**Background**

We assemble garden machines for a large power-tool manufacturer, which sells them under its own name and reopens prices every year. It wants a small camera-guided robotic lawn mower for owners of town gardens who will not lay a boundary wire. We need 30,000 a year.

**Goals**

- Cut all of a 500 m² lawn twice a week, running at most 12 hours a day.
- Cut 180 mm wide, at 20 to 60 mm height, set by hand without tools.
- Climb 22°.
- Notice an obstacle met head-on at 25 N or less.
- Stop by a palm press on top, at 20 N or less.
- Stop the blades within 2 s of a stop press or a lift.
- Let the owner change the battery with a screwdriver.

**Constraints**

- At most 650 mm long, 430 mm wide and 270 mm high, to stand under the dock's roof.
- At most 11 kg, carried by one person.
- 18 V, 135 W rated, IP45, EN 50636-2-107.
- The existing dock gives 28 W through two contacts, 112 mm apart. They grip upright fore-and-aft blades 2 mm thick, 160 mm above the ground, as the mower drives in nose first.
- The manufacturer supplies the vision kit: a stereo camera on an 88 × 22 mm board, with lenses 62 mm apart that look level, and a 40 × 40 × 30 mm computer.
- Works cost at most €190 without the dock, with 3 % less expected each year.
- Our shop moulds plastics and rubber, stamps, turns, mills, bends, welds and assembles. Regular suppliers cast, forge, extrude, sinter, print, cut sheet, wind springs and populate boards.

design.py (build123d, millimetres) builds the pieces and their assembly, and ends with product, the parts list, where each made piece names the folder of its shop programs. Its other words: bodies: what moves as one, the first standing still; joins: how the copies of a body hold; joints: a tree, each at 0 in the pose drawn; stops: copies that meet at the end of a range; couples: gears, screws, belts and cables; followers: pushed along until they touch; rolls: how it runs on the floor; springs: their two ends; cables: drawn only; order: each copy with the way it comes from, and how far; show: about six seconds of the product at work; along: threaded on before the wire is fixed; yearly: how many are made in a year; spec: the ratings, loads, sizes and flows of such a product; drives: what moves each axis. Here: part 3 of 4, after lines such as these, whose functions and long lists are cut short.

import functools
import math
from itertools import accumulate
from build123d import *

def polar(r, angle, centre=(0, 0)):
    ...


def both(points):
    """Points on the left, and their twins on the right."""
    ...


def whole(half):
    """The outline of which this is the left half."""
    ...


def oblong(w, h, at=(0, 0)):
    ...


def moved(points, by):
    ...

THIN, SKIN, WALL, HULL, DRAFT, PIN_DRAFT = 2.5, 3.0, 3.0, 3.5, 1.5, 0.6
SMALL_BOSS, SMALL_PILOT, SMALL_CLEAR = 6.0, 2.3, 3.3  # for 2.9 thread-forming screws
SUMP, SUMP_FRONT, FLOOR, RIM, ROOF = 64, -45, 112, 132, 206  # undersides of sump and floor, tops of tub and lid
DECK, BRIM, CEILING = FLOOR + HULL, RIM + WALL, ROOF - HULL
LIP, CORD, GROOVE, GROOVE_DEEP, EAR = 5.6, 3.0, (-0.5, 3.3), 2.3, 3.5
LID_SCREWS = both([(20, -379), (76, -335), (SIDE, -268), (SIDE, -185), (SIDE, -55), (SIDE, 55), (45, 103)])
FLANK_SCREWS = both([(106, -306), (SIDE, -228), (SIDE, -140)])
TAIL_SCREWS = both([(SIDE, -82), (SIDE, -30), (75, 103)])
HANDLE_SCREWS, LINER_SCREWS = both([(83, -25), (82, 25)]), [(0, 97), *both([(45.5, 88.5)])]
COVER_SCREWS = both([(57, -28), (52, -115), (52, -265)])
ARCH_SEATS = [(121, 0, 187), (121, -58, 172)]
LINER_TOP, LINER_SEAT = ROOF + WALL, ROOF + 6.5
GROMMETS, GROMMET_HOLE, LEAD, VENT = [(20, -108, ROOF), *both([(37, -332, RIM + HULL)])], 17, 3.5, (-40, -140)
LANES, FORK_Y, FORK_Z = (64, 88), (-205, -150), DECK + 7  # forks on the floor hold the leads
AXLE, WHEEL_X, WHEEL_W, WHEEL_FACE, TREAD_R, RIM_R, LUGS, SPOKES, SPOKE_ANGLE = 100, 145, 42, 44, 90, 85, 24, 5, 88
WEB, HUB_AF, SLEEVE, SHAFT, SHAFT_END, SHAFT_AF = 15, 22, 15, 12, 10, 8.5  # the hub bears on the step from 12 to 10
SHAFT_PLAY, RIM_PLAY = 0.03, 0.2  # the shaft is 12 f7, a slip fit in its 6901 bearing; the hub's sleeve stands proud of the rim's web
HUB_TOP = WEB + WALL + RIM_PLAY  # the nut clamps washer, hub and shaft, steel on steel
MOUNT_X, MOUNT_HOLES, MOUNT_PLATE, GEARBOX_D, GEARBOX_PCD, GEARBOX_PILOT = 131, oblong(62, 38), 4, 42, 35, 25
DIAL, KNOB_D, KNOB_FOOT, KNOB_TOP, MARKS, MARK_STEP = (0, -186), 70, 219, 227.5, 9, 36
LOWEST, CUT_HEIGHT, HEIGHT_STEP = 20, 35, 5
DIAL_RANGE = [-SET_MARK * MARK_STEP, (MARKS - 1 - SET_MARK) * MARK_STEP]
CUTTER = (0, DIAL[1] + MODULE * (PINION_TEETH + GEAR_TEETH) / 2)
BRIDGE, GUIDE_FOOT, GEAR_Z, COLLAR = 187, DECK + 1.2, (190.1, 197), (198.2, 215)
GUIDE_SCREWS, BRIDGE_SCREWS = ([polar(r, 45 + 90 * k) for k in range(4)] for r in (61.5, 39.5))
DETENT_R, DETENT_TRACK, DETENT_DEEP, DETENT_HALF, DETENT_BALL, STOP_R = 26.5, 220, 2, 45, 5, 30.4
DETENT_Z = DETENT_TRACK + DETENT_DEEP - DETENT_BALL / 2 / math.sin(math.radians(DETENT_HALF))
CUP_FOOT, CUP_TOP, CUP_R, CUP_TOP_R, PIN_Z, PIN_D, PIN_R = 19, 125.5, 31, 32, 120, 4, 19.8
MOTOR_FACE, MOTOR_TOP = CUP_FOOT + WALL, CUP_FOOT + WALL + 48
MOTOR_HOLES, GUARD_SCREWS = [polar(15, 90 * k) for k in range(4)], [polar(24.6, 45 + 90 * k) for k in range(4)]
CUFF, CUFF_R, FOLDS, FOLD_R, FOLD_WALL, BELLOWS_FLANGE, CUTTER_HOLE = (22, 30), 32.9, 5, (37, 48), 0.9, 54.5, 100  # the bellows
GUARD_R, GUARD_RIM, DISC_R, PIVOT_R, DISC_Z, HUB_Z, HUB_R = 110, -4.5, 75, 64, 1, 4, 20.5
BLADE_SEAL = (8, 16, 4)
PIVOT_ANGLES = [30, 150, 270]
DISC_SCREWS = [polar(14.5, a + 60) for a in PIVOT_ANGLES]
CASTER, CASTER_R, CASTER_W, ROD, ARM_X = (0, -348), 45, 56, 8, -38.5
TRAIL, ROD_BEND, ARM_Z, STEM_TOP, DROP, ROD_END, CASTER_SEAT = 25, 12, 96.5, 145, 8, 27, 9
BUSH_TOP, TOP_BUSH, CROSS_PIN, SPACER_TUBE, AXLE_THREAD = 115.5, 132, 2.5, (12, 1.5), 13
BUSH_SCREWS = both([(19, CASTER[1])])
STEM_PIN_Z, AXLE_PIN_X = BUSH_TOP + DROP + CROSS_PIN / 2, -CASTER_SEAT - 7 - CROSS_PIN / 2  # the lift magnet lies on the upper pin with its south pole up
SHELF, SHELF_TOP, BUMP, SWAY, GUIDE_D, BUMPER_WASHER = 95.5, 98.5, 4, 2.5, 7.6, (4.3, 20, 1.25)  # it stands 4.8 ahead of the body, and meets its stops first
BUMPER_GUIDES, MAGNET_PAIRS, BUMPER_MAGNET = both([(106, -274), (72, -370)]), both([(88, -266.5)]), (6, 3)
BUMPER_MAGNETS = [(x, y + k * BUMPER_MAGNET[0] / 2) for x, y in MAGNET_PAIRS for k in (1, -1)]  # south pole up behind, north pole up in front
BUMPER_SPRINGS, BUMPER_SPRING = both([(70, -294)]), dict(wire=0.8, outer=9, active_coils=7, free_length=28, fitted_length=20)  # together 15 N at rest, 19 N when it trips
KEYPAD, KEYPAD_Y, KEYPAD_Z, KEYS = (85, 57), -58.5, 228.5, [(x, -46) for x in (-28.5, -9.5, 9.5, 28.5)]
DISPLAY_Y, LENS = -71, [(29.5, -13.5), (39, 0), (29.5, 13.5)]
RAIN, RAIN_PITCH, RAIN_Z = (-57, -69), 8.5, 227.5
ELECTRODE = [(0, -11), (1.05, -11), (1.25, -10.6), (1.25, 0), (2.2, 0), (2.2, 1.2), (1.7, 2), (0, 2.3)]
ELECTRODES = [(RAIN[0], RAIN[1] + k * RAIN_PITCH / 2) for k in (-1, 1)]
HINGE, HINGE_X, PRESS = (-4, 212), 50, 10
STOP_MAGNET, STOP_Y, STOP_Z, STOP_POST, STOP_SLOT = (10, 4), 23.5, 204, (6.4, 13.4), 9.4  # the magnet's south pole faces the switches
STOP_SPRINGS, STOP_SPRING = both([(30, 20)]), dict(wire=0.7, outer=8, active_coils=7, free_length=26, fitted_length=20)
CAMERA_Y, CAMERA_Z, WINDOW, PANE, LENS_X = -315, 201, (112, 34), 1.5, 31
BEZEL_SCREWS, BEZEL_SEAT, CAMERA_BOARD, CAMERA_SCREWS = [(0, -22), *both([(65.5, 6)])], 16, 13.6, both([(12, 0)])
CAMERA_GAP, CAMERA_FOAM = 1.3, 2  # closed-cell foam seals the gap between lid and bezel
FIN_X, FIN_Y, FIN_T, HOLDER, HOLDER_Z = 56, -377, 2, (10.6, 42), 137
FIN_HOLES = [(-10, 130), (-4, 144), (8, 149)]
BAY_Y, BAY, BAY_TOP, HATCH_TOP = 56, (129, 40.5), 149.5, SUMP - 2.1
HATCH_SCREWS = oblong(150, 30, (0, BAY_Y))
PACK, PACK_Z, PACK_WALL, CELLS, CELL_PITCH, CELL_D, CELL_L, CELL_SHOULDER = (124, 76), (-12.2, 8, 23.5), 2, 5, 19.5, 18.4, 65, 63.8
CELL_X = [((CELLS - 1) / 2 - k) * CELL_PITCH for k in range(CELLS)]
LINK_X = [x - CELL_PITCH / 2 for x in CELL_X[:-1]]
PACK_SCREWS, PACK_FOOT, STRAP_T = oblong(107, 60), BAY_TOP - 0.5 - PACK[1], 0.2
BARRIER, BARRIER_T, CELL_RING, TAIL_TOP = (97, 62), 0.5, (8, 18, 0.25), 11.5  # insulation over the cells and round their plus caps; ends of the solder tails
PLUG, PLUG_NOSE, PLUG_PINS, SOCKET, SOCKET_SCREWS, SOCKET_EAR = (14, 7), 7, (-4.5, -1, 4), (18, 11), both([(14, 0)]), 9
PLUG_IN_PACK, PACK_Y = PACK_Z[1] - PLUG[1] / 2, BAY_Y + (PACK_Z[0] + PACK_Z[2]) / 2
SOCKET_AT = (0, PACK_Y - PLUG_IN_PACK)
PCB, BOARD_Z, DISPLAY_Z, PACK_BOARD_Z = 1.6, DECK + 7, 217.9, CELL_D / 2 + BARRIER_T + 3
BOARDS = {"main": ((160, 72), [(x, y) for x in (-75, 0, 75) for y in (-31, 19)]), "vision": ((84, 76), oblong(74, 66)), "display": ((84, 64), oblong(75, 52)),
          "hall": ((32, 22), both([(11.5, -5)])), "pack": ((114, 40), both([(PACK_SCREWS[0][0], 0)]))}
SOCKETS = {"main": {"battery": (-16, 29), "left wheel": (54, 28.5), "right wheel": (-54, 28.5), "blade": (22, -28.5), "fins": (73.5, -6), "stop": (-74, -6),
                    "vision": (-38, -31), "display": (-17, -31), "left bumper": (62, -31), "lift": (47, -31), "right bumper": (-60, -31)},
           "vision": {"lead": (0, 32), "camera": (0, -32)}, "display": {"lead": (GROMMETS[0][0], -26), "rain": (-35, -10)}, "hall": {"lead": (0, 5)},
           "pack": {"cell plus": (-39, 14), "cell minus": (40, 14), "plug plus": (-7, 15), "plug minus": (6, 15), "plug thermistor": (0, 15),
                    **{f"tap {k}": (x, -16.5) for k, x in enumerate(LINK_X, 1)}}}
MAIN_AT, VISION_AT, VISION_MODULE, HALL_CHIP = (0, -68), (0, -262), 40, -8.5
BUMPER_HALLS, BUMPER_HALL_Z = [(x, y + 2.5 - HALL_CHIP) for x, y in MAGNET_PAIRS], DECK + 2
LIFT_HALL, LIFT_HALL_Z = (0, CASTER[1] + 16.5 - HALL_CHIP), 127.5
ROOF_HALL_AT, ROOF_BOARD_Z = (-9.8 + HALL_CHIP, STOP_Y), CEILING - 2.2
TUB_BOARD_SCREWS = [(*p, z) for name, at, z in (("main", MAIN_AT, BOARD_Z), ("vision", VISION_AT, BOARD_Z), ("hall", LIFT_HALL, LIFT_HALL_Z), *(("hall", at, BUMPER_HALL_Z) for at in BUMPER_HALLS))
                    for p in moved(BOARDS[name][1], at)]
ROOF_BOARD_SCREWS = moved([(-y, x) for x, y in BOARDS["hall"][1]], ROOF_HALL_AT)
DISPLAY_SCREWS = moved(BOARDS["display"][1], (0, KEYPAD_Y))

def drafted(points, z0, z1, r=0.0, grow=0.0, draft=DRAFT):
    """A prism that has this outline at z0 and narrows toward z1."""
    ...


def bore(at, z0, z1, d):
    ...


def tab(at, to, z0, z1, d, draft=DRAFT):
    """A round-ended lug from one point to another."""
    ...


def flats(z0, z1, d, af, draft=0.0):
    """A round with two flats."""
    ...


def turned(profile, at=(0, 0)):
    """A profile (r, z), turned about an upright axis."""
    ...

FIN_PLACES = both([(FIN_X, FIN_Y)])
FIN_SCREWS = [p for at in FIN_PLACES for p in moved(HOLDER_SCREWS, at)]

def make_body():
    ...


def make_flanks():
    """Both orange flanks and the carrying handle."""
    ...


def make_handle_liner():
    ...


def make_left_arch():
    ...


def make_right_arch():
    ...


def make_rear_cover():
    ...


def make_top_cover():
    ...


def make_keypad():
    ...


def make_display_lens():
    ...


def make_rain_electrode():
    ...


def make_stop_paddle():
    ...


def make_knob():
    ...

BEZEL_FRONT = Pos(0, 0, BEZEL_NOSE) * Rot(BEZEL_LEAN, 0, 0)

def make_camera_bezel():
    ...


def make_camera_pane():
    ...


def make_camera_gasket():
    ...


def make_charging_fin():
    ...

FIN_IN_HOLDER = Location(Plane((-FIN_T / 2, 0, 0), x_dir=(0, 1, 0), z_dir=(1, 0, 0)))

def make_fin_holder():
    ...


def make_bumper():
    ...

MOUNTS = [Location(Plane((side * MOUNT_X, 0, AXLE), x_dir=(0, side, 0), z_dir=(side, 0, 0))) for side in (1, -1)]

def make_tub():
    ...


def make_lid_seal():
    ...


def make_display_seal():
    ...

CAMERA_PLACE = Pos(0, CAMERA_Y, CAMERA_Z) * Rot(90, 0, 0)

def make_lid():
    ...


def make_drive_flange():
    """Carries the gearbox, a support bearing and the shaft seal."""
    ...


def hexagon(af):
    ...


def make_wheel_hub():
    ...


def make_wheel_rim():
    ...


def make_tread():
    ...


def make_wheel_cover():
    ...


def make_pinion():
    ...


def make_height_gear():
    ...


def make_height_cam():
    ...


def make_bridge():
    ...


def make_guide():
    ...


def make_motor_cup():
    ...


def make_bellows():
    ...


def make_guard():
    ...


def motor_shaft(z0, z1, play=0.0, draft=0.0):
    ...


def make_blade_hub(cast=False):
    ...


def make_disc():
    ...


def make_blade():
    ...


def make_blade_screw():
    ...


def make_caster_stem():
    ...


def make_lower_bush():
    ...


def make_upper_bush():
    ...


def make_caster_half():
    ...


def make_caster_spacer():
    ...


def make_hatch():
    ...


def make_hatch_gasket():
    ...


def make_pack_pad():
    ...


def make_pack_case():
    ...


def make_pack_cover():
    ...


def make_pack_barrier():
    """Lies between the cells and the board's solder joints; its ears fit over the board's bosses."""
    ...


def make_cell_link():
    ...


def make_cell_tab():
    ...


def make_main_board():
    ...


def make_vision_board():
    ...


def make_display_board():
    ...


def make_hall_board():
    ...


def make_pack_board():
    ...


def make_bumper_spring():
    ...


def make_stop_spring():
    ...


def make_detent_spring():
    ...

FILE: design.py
# ---------------------------------------------------------------- bought parts
def screw(d, length, head, high, point):
    """A pan-head screw with a cross recess."""
    with BuildPart() as part:
        add(turned([(0, -length), (point[0], -length), (d / 2, point[1] - length), (d / 2, 0), (head / 2, 0), (head / 2, 0.55 * high), (0.33 * head, high), (0, high)]))
        add([drafted(oblong(*size), 0.4 * high, high, draft=0) for size in ((0.5 * head, 0.12 * head), (0.12 * head, 0.5 * head))], mode=Mode.SUBTRACT)
    return part.part


def tapping(d, length):
    return screw(d, length, round(1.9 * d, 1), 0.83 * d, (0.1 * d, 0.8 * d))


def pan_screw(d, length):
    return screw(d, length, *{3: (5.6, 2.4), 4: (8, 3.1)}[d], (0.39 * d, 0.12 * d))


def tube(inner, outer, z0, z1):
    with BuildPart() as part:
        add(turned([(inner / 2, z0), (outer / 2, z0), (outer / 2, z1), (inner / 2, z1)]))
    return part.part


def rod(d, length, edge):
    with BuildPart() as part:
        add(turned([(0, 0), (d / 2 - edge, 0), (d / 2, edge), (d / 2, length - edge), (d / 2 - edge, length), (0, length)]))
    return part.part


def spring_pin(d, length):
    r, edge = d / 2 + 0.02, 0.1 * d
    with BuildPart() as part:
        add(turned([(0.3 * d, 0), (r - edge, 0), (r, 2 * edge), (r, length - 2 * edge), (r - edge, length), (0.3 * d, length)]))
        add(drafted(oblong(d, edge, (-r, 0)), 0, length, draft=0), mode=Mode.SUBTRACT)
    return part.part


def grooved_pin(d, length):
    """Three ridges grip over half its length, and the other half is smooth. The ridges are drawn as a round."""
    r, edge = d / 2, 0.1 * d
    with BuildPart() as part:
        add(turned([(0, 0), (r - edge, 0), (r + 0.03, edge), (r + 0.03, length / 2 - edge), (r, length / 2), (r, length - 2 * edge), (r - edge, length), (0, length)]))
    return part.part


def o_ring(inner, thick):
    with BuildPart() as part:
        Torus((inner + thick) / 2, thick / 2)
    return part.part


def make_lock_nut():
    with BuildPart() as nut:
        add([drafted(hexagon(13), 0, 6.8, draft=0), turned([(0, 6.8), (6.1, 6.8), (5.2, 9.2), (0, 9.2)])])
        add(bore((0, 0), 0, 9.2, 8), mode=Mode.SUBTRACT)
    return nut.part


def make_ball():
    with BuildPart() as ball:
        Sphere(DETENT_BALL / 2)
    return ball.part


GEARBOX_HOLES = [polar(GEARBOX_PCD / 2, 45 + 90 * k) for k in range(4)]
SHAFT_STEPS = [WHEEL_X - MOUNT_X + z for z in (0.5, WEB + WALL - 0.5, WEB + WALL + 13)]  # shoulder, end of the flats, end of the thread
MOTOR_BACK = -100


def make_gearmotor():
    """From the face: three planetary stages, the brushless motor, the cap over its Hall sensors."""
    r = GEARBOX_D / 2
    with BuildPart() as case:
        add(turned([(0, MOTOR_BACK), (r - 3, MOTOR_BACK), (r - 2, -92), (r - 0.3, -92), (r - 0.3, -52), (r - 1.5, -52), (r - 1.5, -46), (r, -46), (r, 0),
                    (GEARBOX_PILOT / 2, 0), (GEARBOX_PILOT / 2, 2), (SHAFT / 2 + 0.03, 2), (SHAFT / 2 + 0.03, -18), (0, -18)]))
        add([bore(at, 0, -9, 3) for at in GEARBOX_HOLES], mode=Mode.SUBTRACT)
    return case.part


def make_gearmotor_shaft():
    shoulder, flat, end = SHAFT_STEPS
    with BuildPart() as shaft:
        add([bore((0, 0), -17.95, shoulder, SHAFT - SHAFT_PLAY), flats(shoulder, flat, SHAFT_END, SHAFT_AF), bore((0, 0), flat, end, 8)])
    return shaft.part


def lip_seal(shaft, seat, wide):
    a, b = shaft / 2, seat / 2
    with BuildPart() as seal:
        add(turned([(b - 0.3, 0), (b + 0.12, 0.6), (b + 0.12, wide), (a + 1, wide), (a - 0.15, 1.4), (a + 0.6, 0.6), (a + 2, wide - 1.3), (b - 1.5, wide - 1.3), (b - 1.5, 0)]))
    return seal.part


def make_blade_motor():
    with BuildPart() as case:
        add(turned([(4.03, MOTOR_FACE - 2), (11, MOTOR_FACE - 2), (11, MOTOR_FACE), (21, MOTOR_FACE), (21, MOTOR_TOP - 6), (19, MOTOR_TOP - 6), (18, MOTOR_TOP), (0, MOTOR_TOP),
                    (0, MOTOR_TOP - 8), (4.03, MOTOR_TOP - 8)]))
        add([bore(at, MOTOR_FACE, MOTOR_FACE + 7, 3) for at in MOTOR_HOLES], mode=Mode.SUBTRACT)
        add(bore((0, 0), MOTOR_FACE - 2, MOTOR_FACE - 2 + BLADE_SEAL[2], BLADE_SEAL[1]), mode=Mode.SUBTRACT)
    return case.part


def make_blade_motor_shaft():
    with BuildPart() as shaft:
        add(motor_shaft(HUB_Z + 3, MOTOR_TOP - 8.05))
        add(bore((0, 0), HUB_Z + 3, HUB_Z + 13, 4), mode=Mode.SUBTRACT)
    return shaft.part

def make_camera():
    with BuildPart() as camera:
        add(drafted(oblong(88, 22), CAMERA_BOARD - PCB, CAMERA_BOARD, 2, draft=0))
        add([drafted(oblong(16, 16, (x, 0)), CAMERA_BOARD, 18, 1, draft=0) for x in (LENS_X, -LENS_X)] + [drafted(oblong(14, 5, (0, -4)), CAMERA_BOARD - PCB, 9, draft=0)])
        add([bore(at, 10, CAMERA_BOARD, 3.2) for at in CAMERA_SCREWS], mode=Mode.SUBTRACT)
    return camera.part


def make_camera_lens():
    with BuildPart() as lens:
        add(turned([(0, 18), (7, 18), (7, 23), (9.5, 23), (9.5, 27), (8.4, 27), (7.6, 25.8), (6.4, 25.8), (6.4, 26.6), (5.4, 26.6), (4.4, 25.4), (3.4, 25.4), (2.2, 26.2), (0, 26.5)]))
    return lens.part


def make_vision_module():
    with BuildPart() as module:
        add(drafted(oblong(VISION_MODULE, VISION_MODULE), 0, 6, 1, draft=0))
        add([drafted(oblong(1.4, 38, (x, 0)), 6, 30, draft=0) for x in range(-18, 19, 4)])
    return module.part


def make_cell():
    with BuildPart() as cell:
        add(turned([(0, 0), (8.8, 0), (9.2, 0.5), (9.2, CELL_SHOULDER - 0.5), (8.8, CELL_SHOULDER), (3.3, CELL_SHOULDER), (3.3, CELL_L), (0, CELL_L)]))
    return cell.part


def plug_nose(z0, z1, grow=0.0, draft=0.0):
    """Two bevelled edges key it."""
    w, h = (size / 2 for size in PLUG)
    return drafted(whole([(w, -h), (w, h - 2), (w - 2, h)]), z0, z1, grow=grow, draft=draft)


def make_pack_plug():
    """Its live contacts are sleeves, sunk in the nose."""
    wall, upright = PACK[1] / 2, Pos(0, PACK[1] / 2 + 0.5, 0) * Rot(-90, 0, 0)
    with BuildPart() as plug:
        add([drafted(oblong(w, y1 - y0, (0, (y0 + y1) / 2)), -PLUG[1] / 2, PLUG[1] / 2, draft=0)
             for w, y0, y1 in ((18, wall - 4, wall - PACK_WALL - 0.15), (PLUG[0] - 0.05, wall - 3, wall + 0.3), (18, wall + 0.05, wall + 0.5))])
        add([s.moved(upright) for s in (plug_nose(0, PLUG_NOSE - 0.6), plug_nose(PLUG_NOSE - 0.6, PLUG_NOSE, draft=45))])
        add([bore((x, 0), 1, PLUG_NOSE, 2.02).moved(upright) for x in PLUG_PINS], mode=Mode.SUBTRACT)
    return plug.part


def make_pack_socket():
    """Its shroud takes the plug's nose before the pins enter."""
    floor = PLUG_NOSE + 0.3
    with BuildPart() as socket:
        add([drafted(oblong(*SOCKET), 0, SOCKET_EAR, draft=0), tab(*SOCKET_SCREWS, SOCKET_EAR, SOCKET_EAR + 2, PLUG[1], 0)])
        add([plug_nose(0, floor, 0.1), plug_nose(0, 1, 1.1, 45), *(bore(at, SOCKET_EAR, SOCKET_EAR + 2, SMALL_CLEAR) for at in SOCKET_SCREWS)], mode=Mode.SUBTRACT)
        add([turned([(0, floor), (1, floor), (1, 3), (0.4, 2.4), (0, 2.4)], (x, 0)) for x in PLUG_PINS])
    return socket.part


def make_vent():
    with BuildPart() as vent:
        add(turned([(0, 3), (5.5, 3), (6, 2.5), (6, 0), (4, 0), (4, -HULL - 0.1), (4.4, -HULL - 0.1), (3.6, -6), (3, -6), (3, 1), (0, 1)]))
        add([drafted(oblong(*size), -6, -1, draft=0) for size in ((10, 1.2), (1.2, 10))], mode=Mode.SUBTRACT)
    return vent.part


def make_grommet():
    r = GROMMET_HOLE / 2 + 0.7
    with BuildPart() as grommet:
        add(turned([(LEAD / 2, 1.5), (r + 1.3, 1.5), (r + 1.8, 0), (r, 0), (r, -HULL), (r + 0.8, -HULL), (r - 0.4, -HULL - 1.8), (LEAD / 2, -HULL - 1.8)]))
    return grommet.part


def make_closed_insert():
    with BuildPart() as insert:
        add(turned([(1.5, 0), (2, 0), (2, -6), (0, -6), (0, -5), (1.5, -5)]))
    return insert.part


# ---------------------------------------------------------------- where the copies stand
OVER = Rot(180, 0, 0)
WHEELS = [Location(Plane((side * WHEEL_X, 0, AXLE), x_dir=(0, side, 0), z_dir=(side, 0, 0))) for side in (1, -1)]
SPUN = Rot(0, 0, SPOKE_ANGLE)
DIAL_PLACE, MODULE_PLACE, CUTTER_PLACE, CASTER_PLACE = Pos(*DIAL), Pos(*CUTTER), Pos(*CUTTER, CUT_HEIGHT), Pos(*CASTER)
ROLLER = Pos(CASTER[0], CASTER[1] + TRAIL, CASTER_R) * Rot(0, 90, 0)
PACK_PLACE = Pos(0, PACK_Y, PACK_FOOT + PACK[1] / 2) * Rot(90, 0, 0)
CELL_PLACES, LINK_PLACES = ([PACK_PLACE * Pos(x, 0, 0) * Rot(0, 0, 180 * k) * Rot(90, 0, 0) for k, x in enumerate(row, 1)] for row in (CELL_X, LINK_X))
ROOF_HALL = Pos(*ROOF_HALL_AT, ROOF_BOARD_Z) * Rot(0, 0, -90) * OVER
PIVOTS = [CUTTER_PLACE * Rot(0, 0, a) * Pos(PIVOT_R, 0, 0) for a in PIVOT_ANGLES]
DETENT_AT, BUMPER_SPRING_Z = polar(DETENT_R, 270, DIAL), SHELF_TOP + BUMPER_SPRING["outer"] / 2


def down(points, z, frame=Location()):
    return [frame * Pos(*p[:2], z) for p in points]


def up(points, z, frame=Location()):
    return [place * OVER for place in down(points, z, frame)]


def copies(places, piece):
    return [place * piece for place in places]


if __name__ == "__main__":
    long_screw, short_screw, board_screw, small_screw = tapping(4.2, 16), tapping(4.2, 13), tapping(2.9, 8), tapping(2.9, 13)
    nut, cross_pin, hall_board = make_lock_nut(), spring_pin(CROSS_PIN, 14), make_hall_board()
    assembly = Compound(children=[
        make_tub(),  # Tub-1
        make_lid(),  # Lid-1
        make_lid_seal(),  # Lid seal-1
        *copies(up(LID_SCREWS, RIM - EAR), long_screw),  # Lid screw
        *copies([Pos(*at) for at in GROMMETS], make_grommet()),  # Grommet
        Pos(*VENT, ROOF) * make_vent(),  # Vent-1
        make_body(),  # Body-1
        make_flanks(),  # Flanks-1
        *copies(up(FLANK_SCREWS, RIM), long_screw),  # Flank screw
        make_handle_liner(),  # Handle liner-1
        *copies(up(LINER_SCREWS, LINER_SEAT - 2.8), short_screw),  # Liner screw
        *copies(up(HANDLE_SCREWS, CEILING), long_screw),  # Handle screw
        make_rear_cover(),  # Rear cover-1
        *copies(up(TAIL_SCREWS, RIM), short_screw),  # Rear cover screw
        make_left_arch(),  # Left arch-1
        make_right_arch(),  # Right arch-1
        *copies([Pos(x, y, z - SKIN) * OVER for x, y, z in both(ARCH_SEATS)], long_screw),  # Arch screw
        make_top_cover(),  # Top cover-1
        *copies(up(COVER_SCREWS, CEILING), long_screw),  # Cover screw
        make_display_seal(),  # Display seal-1
        make_keypad(),  # Keypad-1
        Pos(0, DISPLAY_Y, KEYPAD_Z) * make_display_lens(),  # Display lens-1
        Pos(0, KEYPAD_Y, DISPLAY_Z) * make_display_board(),  # Display board-1
        *copies(up(DISPLAY_SCREWS, DISPLAY_Z), board_screw),  # Display screw
        *copies(down(ELECTRODES, RAIN_Z), make_rain_electrode()),  # Rain electrode
        make_stop_paddle(),  # Stop paddle-1
        *copies([Pos(s * (HINGE_X + 7.2), *HINGE) * Rot(0, -90 * s, 0) for s in (1, -1)], grooved_pin(3, 10)),  # Hinge pin
        *copies(down(STOP_SPRINGS, ROOF), make_stop_spring()),  # Stop spring
        Pos(-STOP_POST[0] / 2, STOP_Y, STOP_Z) * Rot(0, 90, 0) * rod(*STOP_MAGNET, 0.15),  # Stop magnet-1
        CAMERA_PLACE * make_camera_bezel(),  # Camera bezel-1
        CAMERA_PLACE * BEZEL_FRONT * Pos(0, 0, -PANE) * make_camera_pane(),  # Camera pane-1
        CAMERA_PLACE * Pos(0, 0, CAMERA_GAP - CAMERA_FOAM) * make_camera_gasket(),  # Camera gasket-1
        CAMERA_PLACE * make_camera(),  # Camera-1
        *copies(down(both([(LENS_X, 0)]), 0, CAMERA_PLACE), make_camera_lens()),  # Camera lens
        *copies(up(CAMERA_SCREWS, CAMERA_BOARD - PCB, CAMERA_PLACE), board_screw),  # Camera screw
        *copies(down(BEZEL_SCREWS, 0, CAMERA_PLACE), make_closed_insert()),  # Bezel insert
        *copies(down(BEZEL_SCREWS, BEZEL_SEAT, CAMERA_PLACE), pan_screw(3, 20)),  # Bezel screw
        *copies([Pos(*at) * FIN_IN_HOLDER for at in FIN_PLACES], make_charging_fin()),  # Charging fin
        *copies(down(FIN_PLACES, 0), make_fin_holder()),  # Fin holder
        *copies(up(FIN_SCREWS, HOLDER_Z - THIN), small_screw),  # Fin screw
        make_bumper(),  # Bumper-1
        *copies([Pos(*at, BUMPER_SPRING_Z) * Rot(-90, 0, 0) for at in BUMPER_SPRINGS], make_bumper_spring()),  # Bumper spring
        *copies(down(BUMPER_MAGNETS, FLOOR - 1 - BUMPER_MAGNET[1]), rod(*BUMPER_MAGNET, 0.15)),  # Bumper magnet
        *copies(up(BUMPER_GUIDES, SHELF - 0.2), tube(*BUMPER_WASHER[:2], 0, BUMPER_WASHER[2])),  # Bumper washer
        *copies(up(BUMPER_GUIDES, SHELF - 0.2 - BUMPER_WASHER[2]), short_screw),  # Bumper screw
        *copies(MOUNTS, make_gearmotor()),  # Gearmotor
        *copies([m * SPUN for m in MOUNTS], make_gearmotor_shaft()),  # Gearmotor shaft
        *copies(MOUNTS, make_drive_flange()),  # Drive flange
        *copies([m * Pos(0, 0, 0.75) for m in MOUNTS], o_ring(45, 2)),  # Flange O-ring
        *copies([m * Pos(0, 0, 3.5) for m in MOUNTS], tube(15.9, 24, 0, 6)),  # Wheel bearing outer ring
        *copies([m * Pos(0, 0, 3.5) for m in MOUNTS], tube(12, 15.8, 0, 6)),  # Wheel bearing inner ring
        *copies([m * Pos(0, 0, 9.5) for m in MOUNTS], lip_seal(SHAFT, 25, 4.5)),  # Shaft seal
        *copies([p for m in MOUNTS for p in down(GEARBOX_HOLES, MOUNT_PLATE, m)], pan_screw(3, 10)),  # Gearbox screw
        *copies([p for m in MOUNTS for p in down(MOUNT_HOLES, MOUNT_PLATE, m)], short_screw),  # Flange screw
        *copies([w * SPUN for w in WHEELS], make_wheel_hub()),  # Wheel hub
        *copies([w * SPUN for w in WHEELS], make_wheel_rim()),  # Wheel rim
        *copies([w * SPUN for w in WHEELS], make_tread()),  # Tread
        *copies([w * SPUN for w in WHEELS], make_wheel_cover()),  # Wheel cover
        *copies([w * Pos(0, 0, HUB_TOP) for w in WHEELS], tube(8.4, 24, 0, 2)),  # Wheel washer
        *copies([w * Pos(0, 0, HUB_TOP + 2) for w in WHEELS], nut),  # Wheel nut
        DIAL_PLACE * make_knob(),  # Knob-1
        DIAL_PLACE * make_pinion(),  # Pinion-1
        Pos(*DIAL, 213) * OVER * tapping(2.9, 19),  # Knob screw-1
        Pos(*DIAL, COLLAR[1] - 1.7) * o_ring(10.5, 2.5),  # Dial O-ring-1
        Pos(*DETENT_AT, ROOF) * make_detent_spring(),  # Detent spring-1
        Pos(*DETENT_AT, DETENT_Z) * make_ball(),  # Detent ball-1
        MODULE_PLACE * make_height_gear(),  # Height gear-1
        MODULE_PLACE * make_height_cam(),  # Height cam-1
        Pos(*CUTTER, GEAR_Z[1]) * tube(4.3, 12, 0, 1),  # Gear washer-1
        Pos(*CUTTER, GEAR_Z[1] + 1) * short_screw,  # Gear screw-1
        MODULE_PLACE * make_bridge(),  # Bridge-1
        *copies(down(BRIDGE_SCREWS, BRIDGE + WALL, MODULE_PLACE), short_screw),  # Bridge screw
        MODULE_PLACE * make_guide(),  # Guide-1
        *copies(down(GUIDE_SCREWS, GUIDE_FOOT + WALL, MODULE_PLACE), short_screw),  # Guide screw
        MODULE_PLACE * make_bellows(),  # Bellows-1
        CUTTER_PLACE * tube(66.4, 67.6, CUFF[0] + 0.5, CUFF[1] - 0.5),  # Bellows clamp-1
        CUTTER_PLACE * make_motor_cup(),  # Motor cup-1
        *copies([CUTTER_PLACE * Pos(s * PIN_R, 0, PIN_Z) * Rot(0, 0, 90 - 90 * s) * Rot(0, 90, 0) for s in (1, -1)], spring_pin(PIN_D, 16)),  # Lift pin
        CUTTER_PLACE * Pos(0, 0, MOTOR_FACE - 0.575) * o_ring(36, 1.5),  # Motor O-ring-1
        CUTTER_PLACE * make_blade_motor(),  # Blade motor-1
        CUTTER_PLACE * make_blade_motor_shaft(),  # Blade motor shaft-1
        CUTTER_PLACE * Pos(0, 0, MOTOR_FACE - 2 + BLADE_SEAL[2]) * OVER * lip_seal(*BLADE_SEAL),  # Blade seal-1
        *copies(up(MOTOR_HOLES, CUP_FOOT, CUTTER_PLACE), pan_screw(3, 8)),  # Motor screw
        CUTTER_PLACE * make_guard(),  # Guard-1
        *copies(up(GUARD_SCREWS, CUP_FOOT - WALL, CUTTER_PLACE), small_screw),  # Guard screw
        CUTTER_PLACE * make_blade_hub(),  # Blade hub-1
        CUTTER_PLACE * Pos(0, 0, HUB_Z) * OVER * pan_screw(4, 10),  # Hub screw-1
        CUTTER_PLACE * make_disc(),  # Disc-1
        *copies(up(DISC_SCREWS, DISC_Z, CUTTER_PLACE), pan_screw(4, 8)),  # Disc screw
        *copies([p * Pos(0, 0, DISC_Z) * OVER for p in PIVOTS], tube(4, 5, -6, 0)),  # Disc insert
        *copies([p * Pos(0, 0, 0.03) for p in PIVOTS], make_blade()),  # Blade
        *copies([p * OVER for p in PIVOTS], make_blade_screw()),  # Blade screw
        CASTER_PLACE * make_caster_stem(),  # Caster stem-1
        CASTER_PLACE * make_upper_bush(),  # Upper bush-1
        CASTER_PLACE * make_lower_bush(),  # Lower bush-1
        *copies(up(BUSH_SCREWS, FLOOR - WALL), short_screw),  # Bush screw
        *copies([CASTER_PLACE * Pos(-7, 0, STEM_PIN_Z) * Rot(0, 90, 0), CASTER_PLACE * Pos(AXLE_PIN_X, TRAIL, CASTER_R - 7)], cross_pin),  # Cross pin
        Pos(*CASTER, STEM_PIN_Z + CROSS_PIN / 2) * tube(ROD + 0.06, 16, 0, 5),  # Lift magnet-1
        *copies([ROLLER, ROLLER * OVER], make_caster_half()),  # Caster half
        ROLLER * make_caster_spacer(),  # Caster spacer-1
        *copies([ROLLER * turn * Pos(0, 0, CASTER_SEAT) for turn in (Location(), OVER)], tube(12.6, 22, 0, 7)),  # Caster bearing outer ring
        *copies([ROLLER * turn * Pos(0, 0, CASTER_SEAT) for turn in (Location(), OVER)], tube(8, 12.5, 0, 7)),  # Caster bearing inner ring
        ROLLER * Pos(0, 0, CASTER_SEAT + 7) * nut,  # Caster nut-1
        Pos(*MAIN_AT, BOARD_Z) * make_main_board(),  # Main board-1
        Pos(*VISION_AT, BOARD_Z) * make_vision_board(),  # Vision board-1
        Pos(*VISION_AT, BOARD_Z + PCB) * make_vision_module(),  # Vision module-1
        *copies([*down(BUMPER_HALLS, BUMPER_HALL_Z), Pos(*LIFT_HALL, LIFT_HALL_Z + PCB) * Rot(0, 180, 0), ROOF_HALL], hall_board),  # Hall board
        *copies([Pos(x, y, z + PCB) for x, y, z in TUB_BOARD_SCREWS], board_screw),  # Board screw
        *copies(up(ROOF_BOARD_SCREWS, ROOF_BOARD_Z - PCB), board_screw),  # Sensor screw
        PACK_PLACE * make_pack_case(),  # Pack case-1
        PACK_PLACE * make_pack_cover(),  # Pack cover-1
        *copies(down(PACK_SCREWS, PACK_Z[1] + 2, PACK_PLACE), small_screw),  # Pack screw
        PACK_PLACE * Pos(0, -10, PACK_Z[0]) * OVER * make_pack_pad(),  # Pack pad-1
        *copies([p * Pos(0, 0, -CELL_L / 2) for p in CELL_PLACES], make_cell()),  # Cell
        *copies([p * Pos(0, 0, CELL_SHOULDER - CELL_L / 2) for p in CELL_PLACES], tube(*CELL_RING[:2], 0, CELL_RING[2])),  # Cell ring
        *copies([p * Pos(0, 0, CELL_L / 2) for p in LINK_PLACES], make_cell_link()),  # Cell link
        *copies([PACK_PLACE * Pos(x, 0, 4) * Rot(a, 0, 90) * Pos(0, 0, CELL_L / 2) for x, a in ((CELL_X[0], 90), (CELL_X[-1], -90))], make_cell_tab()),  # Cell tab
        PACK_PLACE * Pos(0, 0, CELL_D / 2) * make_pack_barrier(),  # Pack barrier-1
        PACK_PLACE * Pos(0, 0, PACK_BOARD_Z) * make_pack_board(),  # Pack board-1
        *copies(down(BOARDS["pack"][1], PACK_BOARD_Z + PCB, PACK_PLACE), board_screw),  # Pack board screw
        PACK_PLACE * Pos(0, 0, PLUG_IN_PACK) * make_pack_plug(),  # Pack plug-1
        Pos(*SOCKET_AT, BAY_TOP) * make_pack_socket(),  # Pack socket-1
        *copies(down(SOCKET_SCREWS, BAY_TOP + SOCKET_EAR + 2, Pos(*SOCKET_AT)), board_screw),  # Socket screw
        make_hatch(),  # Hatch-1
        Pos(0, BAY_Y, HATCH_TOP) * make_hatch_gasket(),  # Hatch gasket-1
        *copies(up(HATCH_SCREWS, HATCH_TOP - WALL), long_screw),  # Hatch screw
    ])


# ---------------------------------------------------------------- the product
def made(name, material, finish, **more):
    return {name: {"folder": name.lower().replace(" ", "_"), "material": material, "finish": finish, **more}}


def bought(what, *names, **more):
    return {name: {"bought": what, **more} for name in names}


def each(name, count, first=1):
    return [f"{name}-{k}" for k in range(first, first + count)]


def put(names, way=None, travel=40, **more):
    return {"put": [names] if isinstance(names, str) else names, **({"from": way, "travel": travel} if way else {}), **more}


def group(name, *steps):
    return {"group": name, "steps": list(steps)}


def spot(frame, *point):
    return [round(v, 2) for v in (frame * Pos(*point)).position]


def tapped(d, pitch, at, z0, z1, male=False):
    return {"male": male, "d": d, "pitch": pitch, "from": [*at, z0], "to": [*at, z1]}


def special(what, d, pitch, length, *names):
    return bought(what, *names, material="stainless steel 304", finish="stainless steel", threads=[tapped(d, pitch, (0, 0), 0, -length, True)])


ABOVE, BELOW, AHEAD, BEHIND, LEFT, RIGHT = [0, 0, 1], [0, 0, -1], [0, -1, 0], [0, 1, 0], [1, 0, 0], [-1, 0, 0]
GREY, BLACK, ORANGE, WHITE = "#303032 plastic", "#1a1a1c plastic", "#f87820 plastic", "#e8e6dc plastic"
SIDES = [(1, "left wheel", LEFT, RIGHT), (2, "right wheel", RIGHT, LEFT)]
GEARMOTOR = "brushless geared motor 42 x 100, 18 V 25 W, 150:1, with Hall sensors"
BLADE_MOTOR = "brushless motor 42 x 48, 18 V 50 W, 3000 rpm, with Hall sensors, two 608-2RS bearings and a 16 mm seal seat"
SEALED_608 = "sealed ball bearing 608-2RS"
STEREO = "stereo camera module, two 2 MP sensors 62 mm apart, USB, 5 V 1.5 W"

PIECES = {
    **made("Tub", "PP-GF30", GREY), **made("Lid", "PP-GF30", GREY), **made("Body", "ASA", GREY), **made("Rear cover", "ASA", "#444446 plastic"),
    **made("Bumper", "ASA", GREY), **made("Flanks", "ASA", ORANGE), **made("Handle liner", "PP-GF30", BLACK), **made("Top cover", "ASA", BLACK),
    **made("Left arch", "ASA", BLACK), **made("Right arch", "ASA", BLACK), **made("Stop paddle", "ASA", "#c82830 plastic"), **made("Knob", "ASA", ORANGE),
    **made("Keypad", "TPU", "#222224 plastic"), **made("Display lens", "PC", "clear"), **made("Rain electrode", "stainless steel 304", "stainless steel"),
    **made("Camera bezel", "PC", BLACK), **made("Camera pane", "PC", "clear"), **made("Camera gasket", "foam", "black foam"),
    **made("Charging fin", "brass C260", "nickel"), **made("Fin holder", "PA6-GF30", GREY),
    **made("Drive flange", "PA6-GF30", BLACK), **made("Wheel hub", "sintered stainless steel", "steel"), **made("Wheel rim", "PP-GF30", GREY),
    **made("Tread", "TPE", "#2a2a2c plastic"), **made("Wheel cover", "PP", GREY),
    **made("Pinion", "acetal (POM)", WHITE), **made("Height gear", "PA6", BLACK), **made("Height cam", "acetal (POM)", WHITE), **made("Bridge", "PA6-GF30", BLACK),
    **made("Guide", "acetal (POM)", WHITE), **made("Motor cup", "PA6-GF30", BLACK), **made("Bellows", "rubber EPDM", "black rubber"), **made("Guard", "PP-GF30", BLACK),
    **made("Blade hub", "aluminium A380", "aluminium", threads=[tapped(4, 0.7, at, HUB_Z, HUB_Z + 5) for at in DISC_SCREWS]), **made("Disc", "PA6-GF30", BLACK),
    **made("Blade", "stainless steel 420", "stainless steel"), **made("Blade screw", "stainless steel 304", "stainless steel", threads=[tapped(4, 0.7, (0, 0), -1.7, -6.3, True)]),
    **made("Caster stem", "stainless steel 304", "stainless steel", threads=[{"male": True, "d": 8, "pitch": 1.25, "from": [ROD_END - AXLE_THREAD, TRAIL, CASTER_R], "to": [ROD_END, TRAIL, CASTER_R]}]),
    **made("Upper bush", "acetal (POM)", BLACK), **made("Lower bush", "acetal (POM)", BLACK), **made("Caster half", "PP", BLACK), **made("Caster spacer", "aluminium 6063-T6", "aluminium"),
    **made("Hatch", "PA6-GF30", GREY), **made("Hatch gasket", "foam", "black foam"), **made("Pack case", "PC-ABS V0", BLACK), **made("Pack cover", "PC-ABS V0", BLACK),
    **made("Cell link", "steel DC01", "nickel"), **made("Cell tab", "steel DC01", "nickel"), **made("Pack barrier", "PC", BLACK), **made("Pack pad", "foam", "black foam"),
    **{k: v for name in BOARDS for k, v in made(f"{name.title()} board", "FR4", "green").items()},
    **{k: v for name in ("Bumper", "Stop", "Detent") for k, v in made(f"{name} spring", "stainless steel 304", "stainless steel").items()},
    **bought("TAPPING 4.2x16", "Lid screw", "Flank screw", "Arch screw", "Hatch screw"),
    **special("self-sealing thread-forming screw 4.2 x 16, with an O-ring under its head", 4.2, -1.4, 16, "Handle screw", "Cover screw"),
    **bought("TAPPING 4.2x13", "Liner screw", "Rear cover screw", "Bumper screw", "Flange screw", "Gear screw", "Bridge screw", "Guide screw", "Bush screw"),
    **bought("TAPPING 2.9x8", "Display screw", "Camera screw", "Board screw", "Sensor screw", "Pack board screw", "Socket screw"),
    **bought("TAPPING 2.9x13", "Fin screw", "Guard screw", "Pack screw"),
    **special("self-sealing thread-forming screw 2.9 x 19, with an O-ring under its head", 2.9, -1.1, 19, "Knob screw"),
    **special("self-sealing pan head screw M3 x 10, with an O-ring under its head and a locking patch", 3, 0.5, 10, "Gearbox screw"),
    **special("pan head screw ISO 7045 M3 x 8 with a locking patch", 3, 0.5, 8, "Motor screw"),
    **special("pan head screw ISO 7045 M4 x 10 with a locking patch", 4, 0.7, 10, "Hub screw"),
    **special("pan head screw ISO 7045 M4 x 8 with a locking patch", 4, 0.7, 8, "Disc screw"),
    **bought("ISO7045 M3x20", "Bezel screw"), **bought("ISO7040 M8", "Wheel nut", "Caster nut"), **bought("INSERT M4x6", "Disc insert"),
    **bought("knurled heat-set insert M3 x 6 with a closed end", "Bezel insert", material="brass C360", finish="brass", threads=[tapped(3, 0.5, (0, 0), 0, -5)]),
    **bought("large washer ISO 7093, 4.3 x 12 x 1", "Gear washer", material="stainless steel 304", finish="stainless steel"),
    **bought("penny washer 4.3 x 20 x 1.25", "Bumper washer", material="stainless steel 304", finish="stainless steel"),
    **bought("large washer ISO 7093, 8.4 x 24 x 2", "Wheel washer", material="stainless steel 304", finish="stainless steel"),
    **{name: {"bought": f"slotted spring pin ISO 8752, {size}", "material": "stainless spring steel 301", "finish": "stainless steel"}
       for name, size in (("Lift pin", "4 x 16"), ("Cross pin", "2.5 x 14"))},
    **bought("half-length taper grooved pin ISO 8745, 3 x 10", "Hinge pin", material="stainless steel 304", finish="stainless steel"),
    **bought("stainless steel ball 5 mm", "Detent ball", material="stainless steel 420", finish="stainless steel"),
    **bought("MAGNET 10x4", "Stop magnet"), **bought("MAGNET 6x3", "Bumper magnet"), **bought("ring magnet NdFeB 16 x 8 x 5", "Lift magnet", finish="nickel", grams=5.6),
    **bought("BEARING 6901", "Wheel bearing outer ring", "Wheel bearing inner ring"),
    **bought(SEALED_608, "Caster bearing outer ring", finish="steel", grams=9), **bought(SEALED_608, "Caster bearing inner ring", finish="steel", grams=3),
    **bought("ORING 45x2", "Flange O-ring"), **bought("ORING 10.5x2.5", "Dial O-ring"), **bought("ORING 36x1.5", "Motor O-ring"),
    **bought("lithium-ion cell 18650 in a steel can, 3.6 V 2.5 Ah", "Cell", material="steel DC01", finish="#3a7d5c plastic", grams=46),
    **bought("self-adhesive insulating ring for an 18650 cell, fish paper 18 x 8 x 0.25", "Cell ring", finish="#6f8f86 plastic", grams=0.06),
    **bought("snap-in vent plug 8 mm with ePTFE membrane", "Vent", material="PA6", finish=BLACK),
    **bought("stepless ear clamp 66.5 x 7", "Bellows clamp", material="stainless steel 304", finish="stainless steel"),  # drawn without its ear
    **bought("shaft seal 12 x 25 x 4.5", "Shaft seal", material="rubber NBR", finish="black rubber"),
    **bought("shaft seal 8 x 16 x 4", "Blade seal", material="rubber NBR", finish="black rubber"),
    **bought("silicone sealing cord 3 mm, glued into a loop", "Lid seal", "Display seal", material="silicone", finish="#b84a30 rubber"),
    **bought("sealing grommet for a 17 mm hole, a 3.5 mm wall and a 3.5 mm lead", "Grommet", material="rubber EPDM", finish="black rubber"),
    **bought(GEARMOTOR, "Gearmotor", finish="steel", grams=660, threads=[tapped(3, 0.5, at, 0, -9) for at in GEARBOX_HOLES]),
    **bought(GEARMOTOR, "Gearmotor shaft", finish="steel", grams=60, threads=[tapped(8, 1.25, (0, 0), *SHAFT_STEPS[1:], True)]),
    **bought(BLADE_MOTOR, "Blade motor", finish="steel", grams=370, threads=[tapped(3, 0.5, at, MOTOR_FACE, MOTOR_FACE + 7) for at in MOTOR_HOLES]),
    **bought(BLADE_MOTOR, "Blade motor shaft", finish="steel", grams=20, threads=[tapped(4, 0.7, (0, 0), HUB_Z + 3, HUB_Z + 13)]),
    **bought(STEREO, "Camera", finish="black plastic", grams=18), **bought(STEREO, "Camera lens", finish="#8a8e94 paint", grams=6),
    **bought("Linux vision module 40 x 40 with Wi-Fi, Bluetooth and heat sink, 5 V 3 W", "Vision module", finish="aluminium", grams=65),
    **bought("keyed battery plug with sleeve contacts, 3 poles, 15 A", "Pack plug", finish="yellow plastic", grams=3), **bought("keyed and shrouded panel socket, 3 poles, 15 A", "Pack socket", finish="yellow plastic", grams=3)}

BODIES = {
    "frame": ["Tub-1"],
    **{name: [f"{piece}-{k}" for piece in ("Gearmotor shaft", "Wheel bearing inner ring", "Wheel hub", "Wheel rim", "Tread", "Wheel cover", "Wheel washer", "Wheel nut")] for k, name, *_ in SIDES},
    "dial": ["Knob-1", "Pinion-1", "Knob screw-1"], "detent": ["Detent ball-1"], "cam": ["Height cam-1", "Height gear-1", "Gear washer-1", "Gear screw-1"],
    "cutter": ["Motor cup-1", *each("Lift pin", 2), "Blade motor-1", "Blade seal-1", "Motor O-ring-1", *each("Motor screw", 4), "Guard-1", *each("Guard screw", 4),
               "Bellows clamp-1", "Bellows-1"],  # only the bellows' cuff moves with it, and the guide clamps its flange to the tub
    "disc": ["Blade motor shaft-1", "Blade hub-1", "Hub screw-1", "Disc-1", *each("Disc screw", 3), *each("Disc insert", 3), *each("Blade screw", 3)],
    **{f"blade {k}": [f"Blade-{k}"] for k in (1, 2, 3)},
    "caster": ["Caster stem-1", *each("Cross pin", 2), "Lift magnet-1", "Caster spacer-1", *each("Caster bearing inner ring", 2), "Caster nut-1"],
    "caster wheel": [*each("Caster half", 2), *each("Caster bearing outer ring", 2)],
    "bumper": ["Bumper-1", *each("Bumper magnet", 4)], "paddle": ["Stop paddle-1", "Stop magnet-1"]}

JOINS = [
    ["Keypad-1", "Top cover-1", "glue"], ["Display lens-1", "Top cover-1", "glue"], ["Camera pane-1", "Camera bezel-1", "glue"],
    ["Stop magnet-1", "Stop paddle-1", "glue"], *([magnet, "Bumper-1", "glue"] for magnet in each("Bumper magnet", 4)), ["Upper bush-1", "Tub-1", "press"], ["Lift magnet-1", "Caster stem-1", "glue"],
    ["Vent-1", "Lid-1", "snap"], ["Camera gasket-1", "Camera bezel-1", "glue"], ["Hatch gasket-1", "Hatch-1", "glue"], ["Bellows-1", "Motor cup-1", "press"], ["Bellows clamp-1", "Bellows-1", "crimp"],
    ["Caster half-1", "Caster half-2", "weld"],  # by ultrasound; the ridge that melts is left out
    ["Vision module-1", "Vision board-1", "solder"], ["Blade seal-1", "Blade motor-1", "press"], ["Pack pad-1", "Pack case-1", "glue"],
    *([f"Cell ring-{k}", f"Cell-{k}", "glue"] for k in range(1, CELLS + 1)),
    *([f"{a}-{k}", f"{b}-1", "press"] for k in (1, 2) for a, b in (("Rain electrode", "Top cover"), ("Hinge pin", "Lid"), ("Lift pin", "Motor cup"), ("Cross pin", "Caster stem"))),
    *([f"{a}-{k}", f"{b}-{k}", how] for k in (1, 2) for a, b, how in (
        ("Fin holder", "Charging fin", "overmould"), ("Tread", "Wheel rim", "overmould"), ("Wheel cover", "Wheel rim", "snap"), ("Shaft seal", "Drive flange", "press"),
        ("Wheel bearing outer ring", "Drive flange", "press"), ("Caster bearing outer ring", "Caster half", "press"))),
    *([f"Wheel bearing inner ring-{k}", f"Gearmotor shaft-{k}", "glue"] for k in (1, 2)),  # anaerobic retaining compound of medium strength, so no press loads the gearbox
    *([f"{a}-{k}", f"{b}-1", "press"] for k in (1, 2, 3) for a, b in (("Bezel insert", "Lid"), ("Disc insert", "Disc"))),  # knurled and melted in
    *([f"Cell link-{k}", f"Cell-{k + j}", "weld"] for k in range(1, CELLS) for j in (0, 1)), ["Cell tab-1", "Cell-1", "weld"], ["Cell tab-2", f"Cell-{CELLS}", "weld"]]  # spot welds

LIFT_RANGE = [LOWEST - CUT_HEIGHT, LOWEST + (MARKS - 1) * HEIGHT_STEP - CUT_HEIGHT]

JOINTS = [
    *({"name": name, "type": "hinge", "on": "frame", "moves": name, "at": [out[0] * WHEEL_X, 0, AXLE], "axis": LEFT} for _, name, out, _ in SIDES),
    {"name": "dial", "type": "hinge", "on": "frame", "moves": "dial", "at": [*DIAL, ROOF], "axis": ABOVE, "range": DIAL_RANGE, "holds_by": ["Detent ball-1", "Knob-1"]},
    {"name": "detent", "type": "slide", "on": "frame", "moves": "detent", "at": [*DETENT_AT, DETENT_Z], "axis": ABOVE, "range": [-1.2, 0]},
    {"name": "cam", "type": "hinge", "on": "frame", "moves": "cam", "at": [*CUTTER, BRIDGE], "axis": ABOVE},
    {"name": "lift", "type": "slide", "on": "frame", "moves": "cutter", "at": [*CUTTER, DECK], "axis": ABOVE, "range": LIFT_RANGE},
    {"name": "disc", "type": "hinge", "on": "cutter", "moves": "disc", "at": [*CUTTER, CUT_HEIGHT + MOTOR_FACE], "axis": ABOVE},
    *({"name": f"blade {k}", "type": "hinge", "on": "disc", "moves": f"blade {k}", "at": spot(p, 0, 0, 0.3), "axis": ABOVE} for k, p in enumerate(PIVOTS, 1)),
    {"name": "caster", "type": "turn-slide", "on": "frame", "moves": "caster", "at": [*CASTER, BUSH_TOP], "axis": ABOVE, "range": {"slide": [-DROP, 0], "turn": [-180, 180]},
     "lifted": True},  # it swivels without end on the ground, and drops only when the nose is lifted
    {"name": "caster wheel", "type": "hinge", "on": "caster", "moves": "caster wheel", "at": spot(ROLLER, 0, 0, 0), "axis": LEFT},
    {"name": "bumper", "type": "slide", "on": "frame", "moves": "bumper", "at": [0, -320, SHELF], "axis": BEHIND, "range": [0, BUMP]},  # its swing of 0.7 degrees to each side is left out
    {"name": "stop", "type": "hinge", "on": "frame", "moves": "paddle", "at": [0, *HINGE], "axis": RIGHT, "range": [0, PRESS]}]

ORDER = [
    put("Tub-1"), put("Upper bush-1", BELOW), put("Pack socket-1", ABOVE), put(each("Socket screw", 2), ABOVE),
    *(step for k, _, out, back in SIDES for step in (
        group(f"flange {k}", put(f"Drive flange-{k}"), put([f"Wheel bearing outer ring-{k}", f"Wheel bearing inner ring-{k}"], out)),
        group(f"drive {k}", put([f"Gearmotor-{k}", f"Gearmotor shaft-{k}"]), put(f"@flange {k}", out, 60), put(each("Gearbox screw", 4, 4 * k - 3), out),
              put(f"Shaft seal-{k}", out, 60), put(f"Flange O-ring-{k}", back, 120)),
        put(f"@drive {k}", out, 130), put(each("Flange screw", 4, 4 * k - 3), out))),
    group("cup", put("Motor cup-1"), put("Motor O-ring-1", ABOVE, 130), put(["Blade motor-1", "Blade motor shaft-1"], ABOVE, 130), put(each("Motor screw", 4), BELOW),
          put("Blade seal-1", BELOW)),
    group("cam", put("Height cam-1"), put("Bridge-1", ABOVE), put("Height gear-1", ABOVE), put("Gear washer-1", ABOVE), put("Gear screw-1", ABOVE)),
    group("cutter", put("Guide-1"), put("@cup", ABOVE, 160), put("Bellows-1", BELOW, 90), put("Bellows clamp-1", BELOW), put("@cam", ABOVE, 80), put(each("Bridge screw", 4), ABOVE),
          put("Lift pin-1", LEFT), put("Lift pin-2", RIGHT)),
    put("@cutter", ABOVE, 120), put(each("Guide screw", 4), ABOVE, 90),
    group("roller", put("Caster half-1"), put("Caster spacer-1", RIGHT), put("Caster half-2", RIGHT),
          *(put([f"Caster bearing outer ring-{k}", f"Caster bearing inner ring-{k}"], out) for k, _, out, _ in SIDES)),
    group("caster", put("Caster stem-1"), put("Lower bush-1", ABOVE, 50), put("Cross pin-1", LEFT, 20), put("Lift magnet-1", ABOVE), put("Cross pin-2", BELOW, 20)),
    put("@caster", BELOW, 70), put(each("Bush screw", 2), BELOW, 90), put("@roller", LEFT, 70), put("Caster nut-1", LEFT),  # the nut gets 2 N m over its own drag
    group("vision", put("Vision board-1"), put("Vision module-1", ABOVE)),
    put(["Main board-1", *each("Hall board", 3)], ABOVE, 90), put("@vision", ABOVE, 90), put(each("Board screw", len(TUB_BOARD_SCREWS)), ABOVE), put("Lid seal-1", ABOVE),
    *(group(f"fin {k}", put(f"Charging fin-{k}"), put(f"Fin holder-{k}", BELOW)) for k in (1, 2)),
    group("body", put("Body-1"), put("@fin 1", BELOW), put("@fin 2", BELOW), put(each("Fin screw", 4), BELOW)),
    group("tail", put("Rear cover-1"), put(["Left arch-1", "Right arch-1"], ABOVE, 60), put(each("Arch screw", 4), BELOW)),
    group("handle", put("Flanks-1"), put("Handle liner-1", BELOW), put(each("Liner screw", 3), BELOW)),
    group("paddle", put("Stop paddle-1"), put("Stop magnet-1", BELOW)),
    group("camera", put("Camera bezel-1"), put(["Camera-1", *each("Camera lens", 2)], BEHIND), put(each("Camera screw", 2), BEHIND), put("Camera pane-1", AHEAD), put("Camera gasket-1", BEHIND)),
    group("top", put("Top cover-1"), put(["Display lens-1", *each("Rain electrode", 2)], ABOVE), put("Keypad-1", ABOVE), put("Display board-1", BELOW), put(each("Display screw", 4), BELOW)),
    group("lid", put("Lid-1"), put([*each("Grommet", 3), "Vent-1"], ABOVE), put(each("Bezel insert", 3), AHEAD), put("Hall board-4", BELOW, 80), put(each("Sensor screw", 2), BELOW),
          put(each("Stop spring", 2), ABOVE), put("@paddle", ABOVE), put("Hinge pin-1", LEFT), put("Hinge pin-2", RIGHT),
          put("@body", ABOVE, 170), put("@camera", AHEAD, 50), put(each("Bezel screw", 3), AHEAD),
          put("@tail", ABOVE, 180), put(each("Rear cover screw", 6), BELOW), put("@handle", ABOVE, 120), put(each("Flank screw", 6) + each("Handle screw", 4), BELOW),
          put("Display seal-1", ABOVE), put("@top", ABOVE, 80), put(each("Cover screw", 6), BELOW), put(["Dial O-ring-1", "Detent spring-1"], ABOVE), put("Detent ball-1", ABOVE),
          put("Pinion-1", BELOW), put("Knob-1", ABOVE), put("Knob screw-1", BELOW)),
    # The lid's five leads are plugged in while it is held 170 mm up. It comes down with the dial on its stop at 20 mm;
    # the cutter's weight keeps the cam on its own stop at 20 mm, so the gears mesh in time.
    put("@lid", ABOVE, 170), put(each("Lid screw", len(LID_SCREWS)), BELOW),
    group("bumper", put("Bumper-1"), *(put([f"Bumper magnet-{k}", f"Bumper magnet-{k + 2}"], ABOVE) for k in (1, 2)), put(each("Bumper spring", 2), ABOVE)),
    put("@bumper", BELOW, 130), put(each("Bumper washer", 4), BELOW), put(each("Bumper screw", 4), BELOW),
    put("Guard-1", BELOW), put(each("Guard screw", 4), BELOW), put("Blade hub-1", BELOW), put("Hub screw-1", BELOW),
    group("disc", put("Disc-1"), put(each("Disc insert", 3), BELOW), put(each("Blade", 3), BELOW), put(each("Blade screw", 3), BELOW)),  # 1 N m, with thread lock
    put("@disc", BELOW), put(each("Disc screw", 3), BELOW),
    *(step for k, _, out, _ in SIDES for step in (
        put(f"Wheel hub-{k}", out), group(f"wheel {k}", put(f"Wheel rim-{k}"), put(f"Tread-{k}", out, 60)), put(f"@wheel {k}", out, 60),
        put(f"Wheel washer-{k}", out), put(f"Wheel nut-{k}", out), put(f"Wheel cover-{k}", out))),  # the nut gets 8 N m
    group("cells", put(each("Cell", CELLS)), put(each("Cell ring", CELLS)[::2], ABOVE), put(each("Cell ring", CELLS)[1::2], BELOW),
          put(["Cell link-1", "Cell link-3", "Cell tab-2"], ABOVE), put(["Cell link-2", "Cell link-4", "Cell tab-1"], BELOW)),
    group("pack", put("Pack case-1"), put("@cells", AHEAD), put("Pack plug-1", AHEAD), put("Pack barrier-1", AHEAD),
          put("Pack board-1", AHEAD), put(each("Pack board screw", 2), AHEAD),  # it comes with its wires, which are now soldered to the tails and the plug, lowest cell first
          put("Pack cover-1", AHEAD), put(each("Pack screw", 4), AHEAD), put("Pack pad-1", BEHIND)),
    group("hatch", put("Hatch-1"), put("Hatch gasket-1", ABOVE)),
    put("@pack", BELOW, 100), put("@hatch", BELOW), put(each("Hatch screw", 4), BELOW)]


def lead(d, start, *points, end, finish="black rubber", on_cutter=0):
    """A cable that sets out along start and arrives along end; its first points may ride on the cutter."""
    p = [Vector(q) for q in points]
    ways = [Vector(start), *((b - a).normalized() + (c - b).normalized() for a, b, c in zip(p, p[1:], p[2:])), Vector(end)]
    return {"d": d, "finish": finish, "through": [["cutter" if k < on_cutter else "frame", [round(v, 2) for v in q], [round(v, 3) for v in way.normalized()]]
                                                  for k, (q, way) in enumerate(zip(p, ways))]}


def plugged(name, high=6, board="main"):
    """The top of a socket on one of the two large boards."""
    return (*moved([SOCKETS[board][name]], MAIN_AT if board == "main" else VISION_AT)[0], BOARD_Z + PCB + high)


def sided(points, side):
    return [(side * x, y, z) for x, y, z in points]


def pack_wire(d, start, pad, *points, finish="red rubber"):
    """A wire inside the battery, from a cell or the plug onto a pad of its board."""
    return lead(d, AHEAD, *(spot(PACK_PLACE, *p) for p in (start, *points, (*SOCKETS["pack"][pad], PACK_BOARD_Z + PCB))), end=BEHIND, finish=finish)


def forks(lane):
    return [(LANES[lane], y, FORK_Z) for y in FORK_Y]


FIN_LEAD = [(FIN_X - FIN_T / 2, FIN_Y + FIN_HOLES[0][0], FIN_HOLES[0][1]), (40, -383, 136), (36, -366, 149), (42, -345, 158), (40, -334, 151), (*GROMMETS[1][:2], 138),
            (*GROMMETS[1][:2], 130), (39, -328, 121), (43, -321, 118), (55, -294, 131), (57, -245, 156), (58, -150, 166)]
CELL_END = CELL_L / 2 + STRAP_T

# The lid's leads (camera, display, stop and both fins) lie loose above the others, in loops that let the lid rise 170 mm
CABLES = [
    lead(4.5, AHEAD, (0, SOCKET_AT[1] - SOCKET[1] / 2, BAY_TOP + 7), (-5, 20, 157.5), (-14, -17, 157), plugged("battery", 11), end=BELOW, finish="red rubber"),
    *(lead(4.5, back, *sided([(MOUNT_X + MOTOR_BACK, 0, AXLE), (11, -2, 118), (28, -8, 146), (47, -25, 156)], out[0]), plugged(name, 10), end=BELOW) for _, name, out, back in SIDES),
    lead(4.5, (0, 0.4, 1), *(spot(CUTTER_PLACE, 0, r, z) for r, z in ((21, 38), (29.3, 66), (29.3, 100), (42, 120))), (9, -94, 186), (24, -80, 172), plugged("blade", 10), end=BELOW, on_cutter=4),
    lead(LEAD, ABOVE, plugged("vision"), (-50, -111, 146), *sided([(LANES[0], -136, FORK_Z + 3), *forks(0)[::-1], (LANES[0] - 4, -222, FORK_Z + 3.5)], -1), (-42, -228, 143), (-13, -230, 146),
         plugged("lead", board="vision"), end=BELOW),
    lead(LEAD, ABOVE, plugged("camera", board="vision"), (16, -291, 158), (42, -268, 168), (26, -236, 172), (-26, -236, 175), (-42, -262, 178), (-14, -288, 186), (0, -309, CAMERA_Z - 4.5),
         spot(CAMERA_PLACE, 0, -4, 9), end=AHEAD),
    lead(LEAD, ABOVE, plugged("display"), (-20, -97, 160), (-30, -70, 180), (-30, -30, 182), (4, -12, 182), (40, -34, 182), (40, -78, 182), (25, -102, 185), (*GROMMETS[0][:2], 198), (*GROMMETS[0][:2], ROOF),
         (GROMMETS[0][0], -102, 214), (GROMMETS[0][0], KEYPAD_Y - 30, DISPLAY_Z - 2.5), end=BEHIND, finish="grey rubber"),
    *(lead(1.2, BELOW, (x, y, RAIN_Z + ELECTRODE[0][1]), (x + 6, y, 211), (-39, KEYPAD_Y - 10 + k, DISPLAY_Z - 2.5), end=LEFT) for k, (x, y) in zip((-1, 1), ELECTRODES)),
    *(lead(LEAD, BEHIND, (x, y + 9.5, BUMPER_HALL_Z + PCB + 2.5), *sided([*forks(1), (84, -128, FORK_Z + 1.5), (70, -117, 144), (63, -106, 143)], side), plugged(name), end=BELOW, finish="grey rubber")
      for (x, y), side, name in zip(BUMPER_HALLS, (1, -1), ("left bumper", "right bumper"))),
    lead(LEAD, BEHIND, (0, LIFT_HALL[1] + 9.5, LIFT_HALL_Z - 2.5), (14, -295, 131), (42, -284, 133), (LANES[0], -237, FORK_Z), *forks(0), (LANES[0], -136, FORK_Z + 3), (53, -111, 146),
         plugged("lift"), end=BELOW, finish="grey rubber"),
    lead(LEAD, RIGHT, spot(ROOF_HALL, 0, 9.5, PCB + 2.5), (-47, 19, 188), (-48, -2, 176), (-20, -6, 171), (36, -4, 170), (56, -28, 170), (30, -54, 170), (-36, -54, 168), (-67, -67, 156),
         plugged("stop"), end=BELOW, finish="grey rubber"),
    lead(LEAD, RIGHT, *FIN_LEAD, (56, -90, 165), (51, -50, 163), (67, -35, 162), (82, -49, 160), (76, -67, 153), plugged("fins", 11), end=BELOW, finish="red rubber"),
    lead(LEAD, LEFT, *sided(FIN_LEAD, -1), (-52, -96, 164), (-20, -70, 160), (40, -70, 158), (66, -75, 152), plugged("fins", 11), end=BELOW),
    pack_wire(2, (CELL_X[-1], CELL_END, TAIL_TOP), "cell plus", (CELL_X[-1] - 5.5, 24, 18.5)),
    pack_wire(2, (CELL_X[0], -CELL_END, TAIL_TOP), "cell minus", (CELL_X[0] + 5.5, -24, 18), (CELL_X[0] + 3, 4, 19), finish="black rubber"),
    *(pack_wire(d, (x, 35, PACK_Z[1]), pad, (way, 25, z), finish=f"{colour} rubber")
      for d, x, way, z, pad, colour in ((2, PLUG_PINS[0], -5.5, 19, "plug plus", "red"), (1, PLUG_PINS[1], 4, 17, "plug thermistor", "white"), (2, PLUG_PINS[2], 7, 19, "plug minus", "black"))),
    *(pack_wire(1, (x, s * CELL_END, TAIL_TOP), f"tap {k}", (x, s * 26, 18), *[(x - 2, 0, 19.5)] * (s > 0), finish="white rubber") for k, (x, s) in enumerate(zip(LINK_X, (1, -1, 1, -1)), 1))]

product = {
    "name": "Robotic lawn mower", "yearly": 30000, "pieces": PIECES, "bodies": BODIES, "joins": JOINS, "joints": JOINTS,
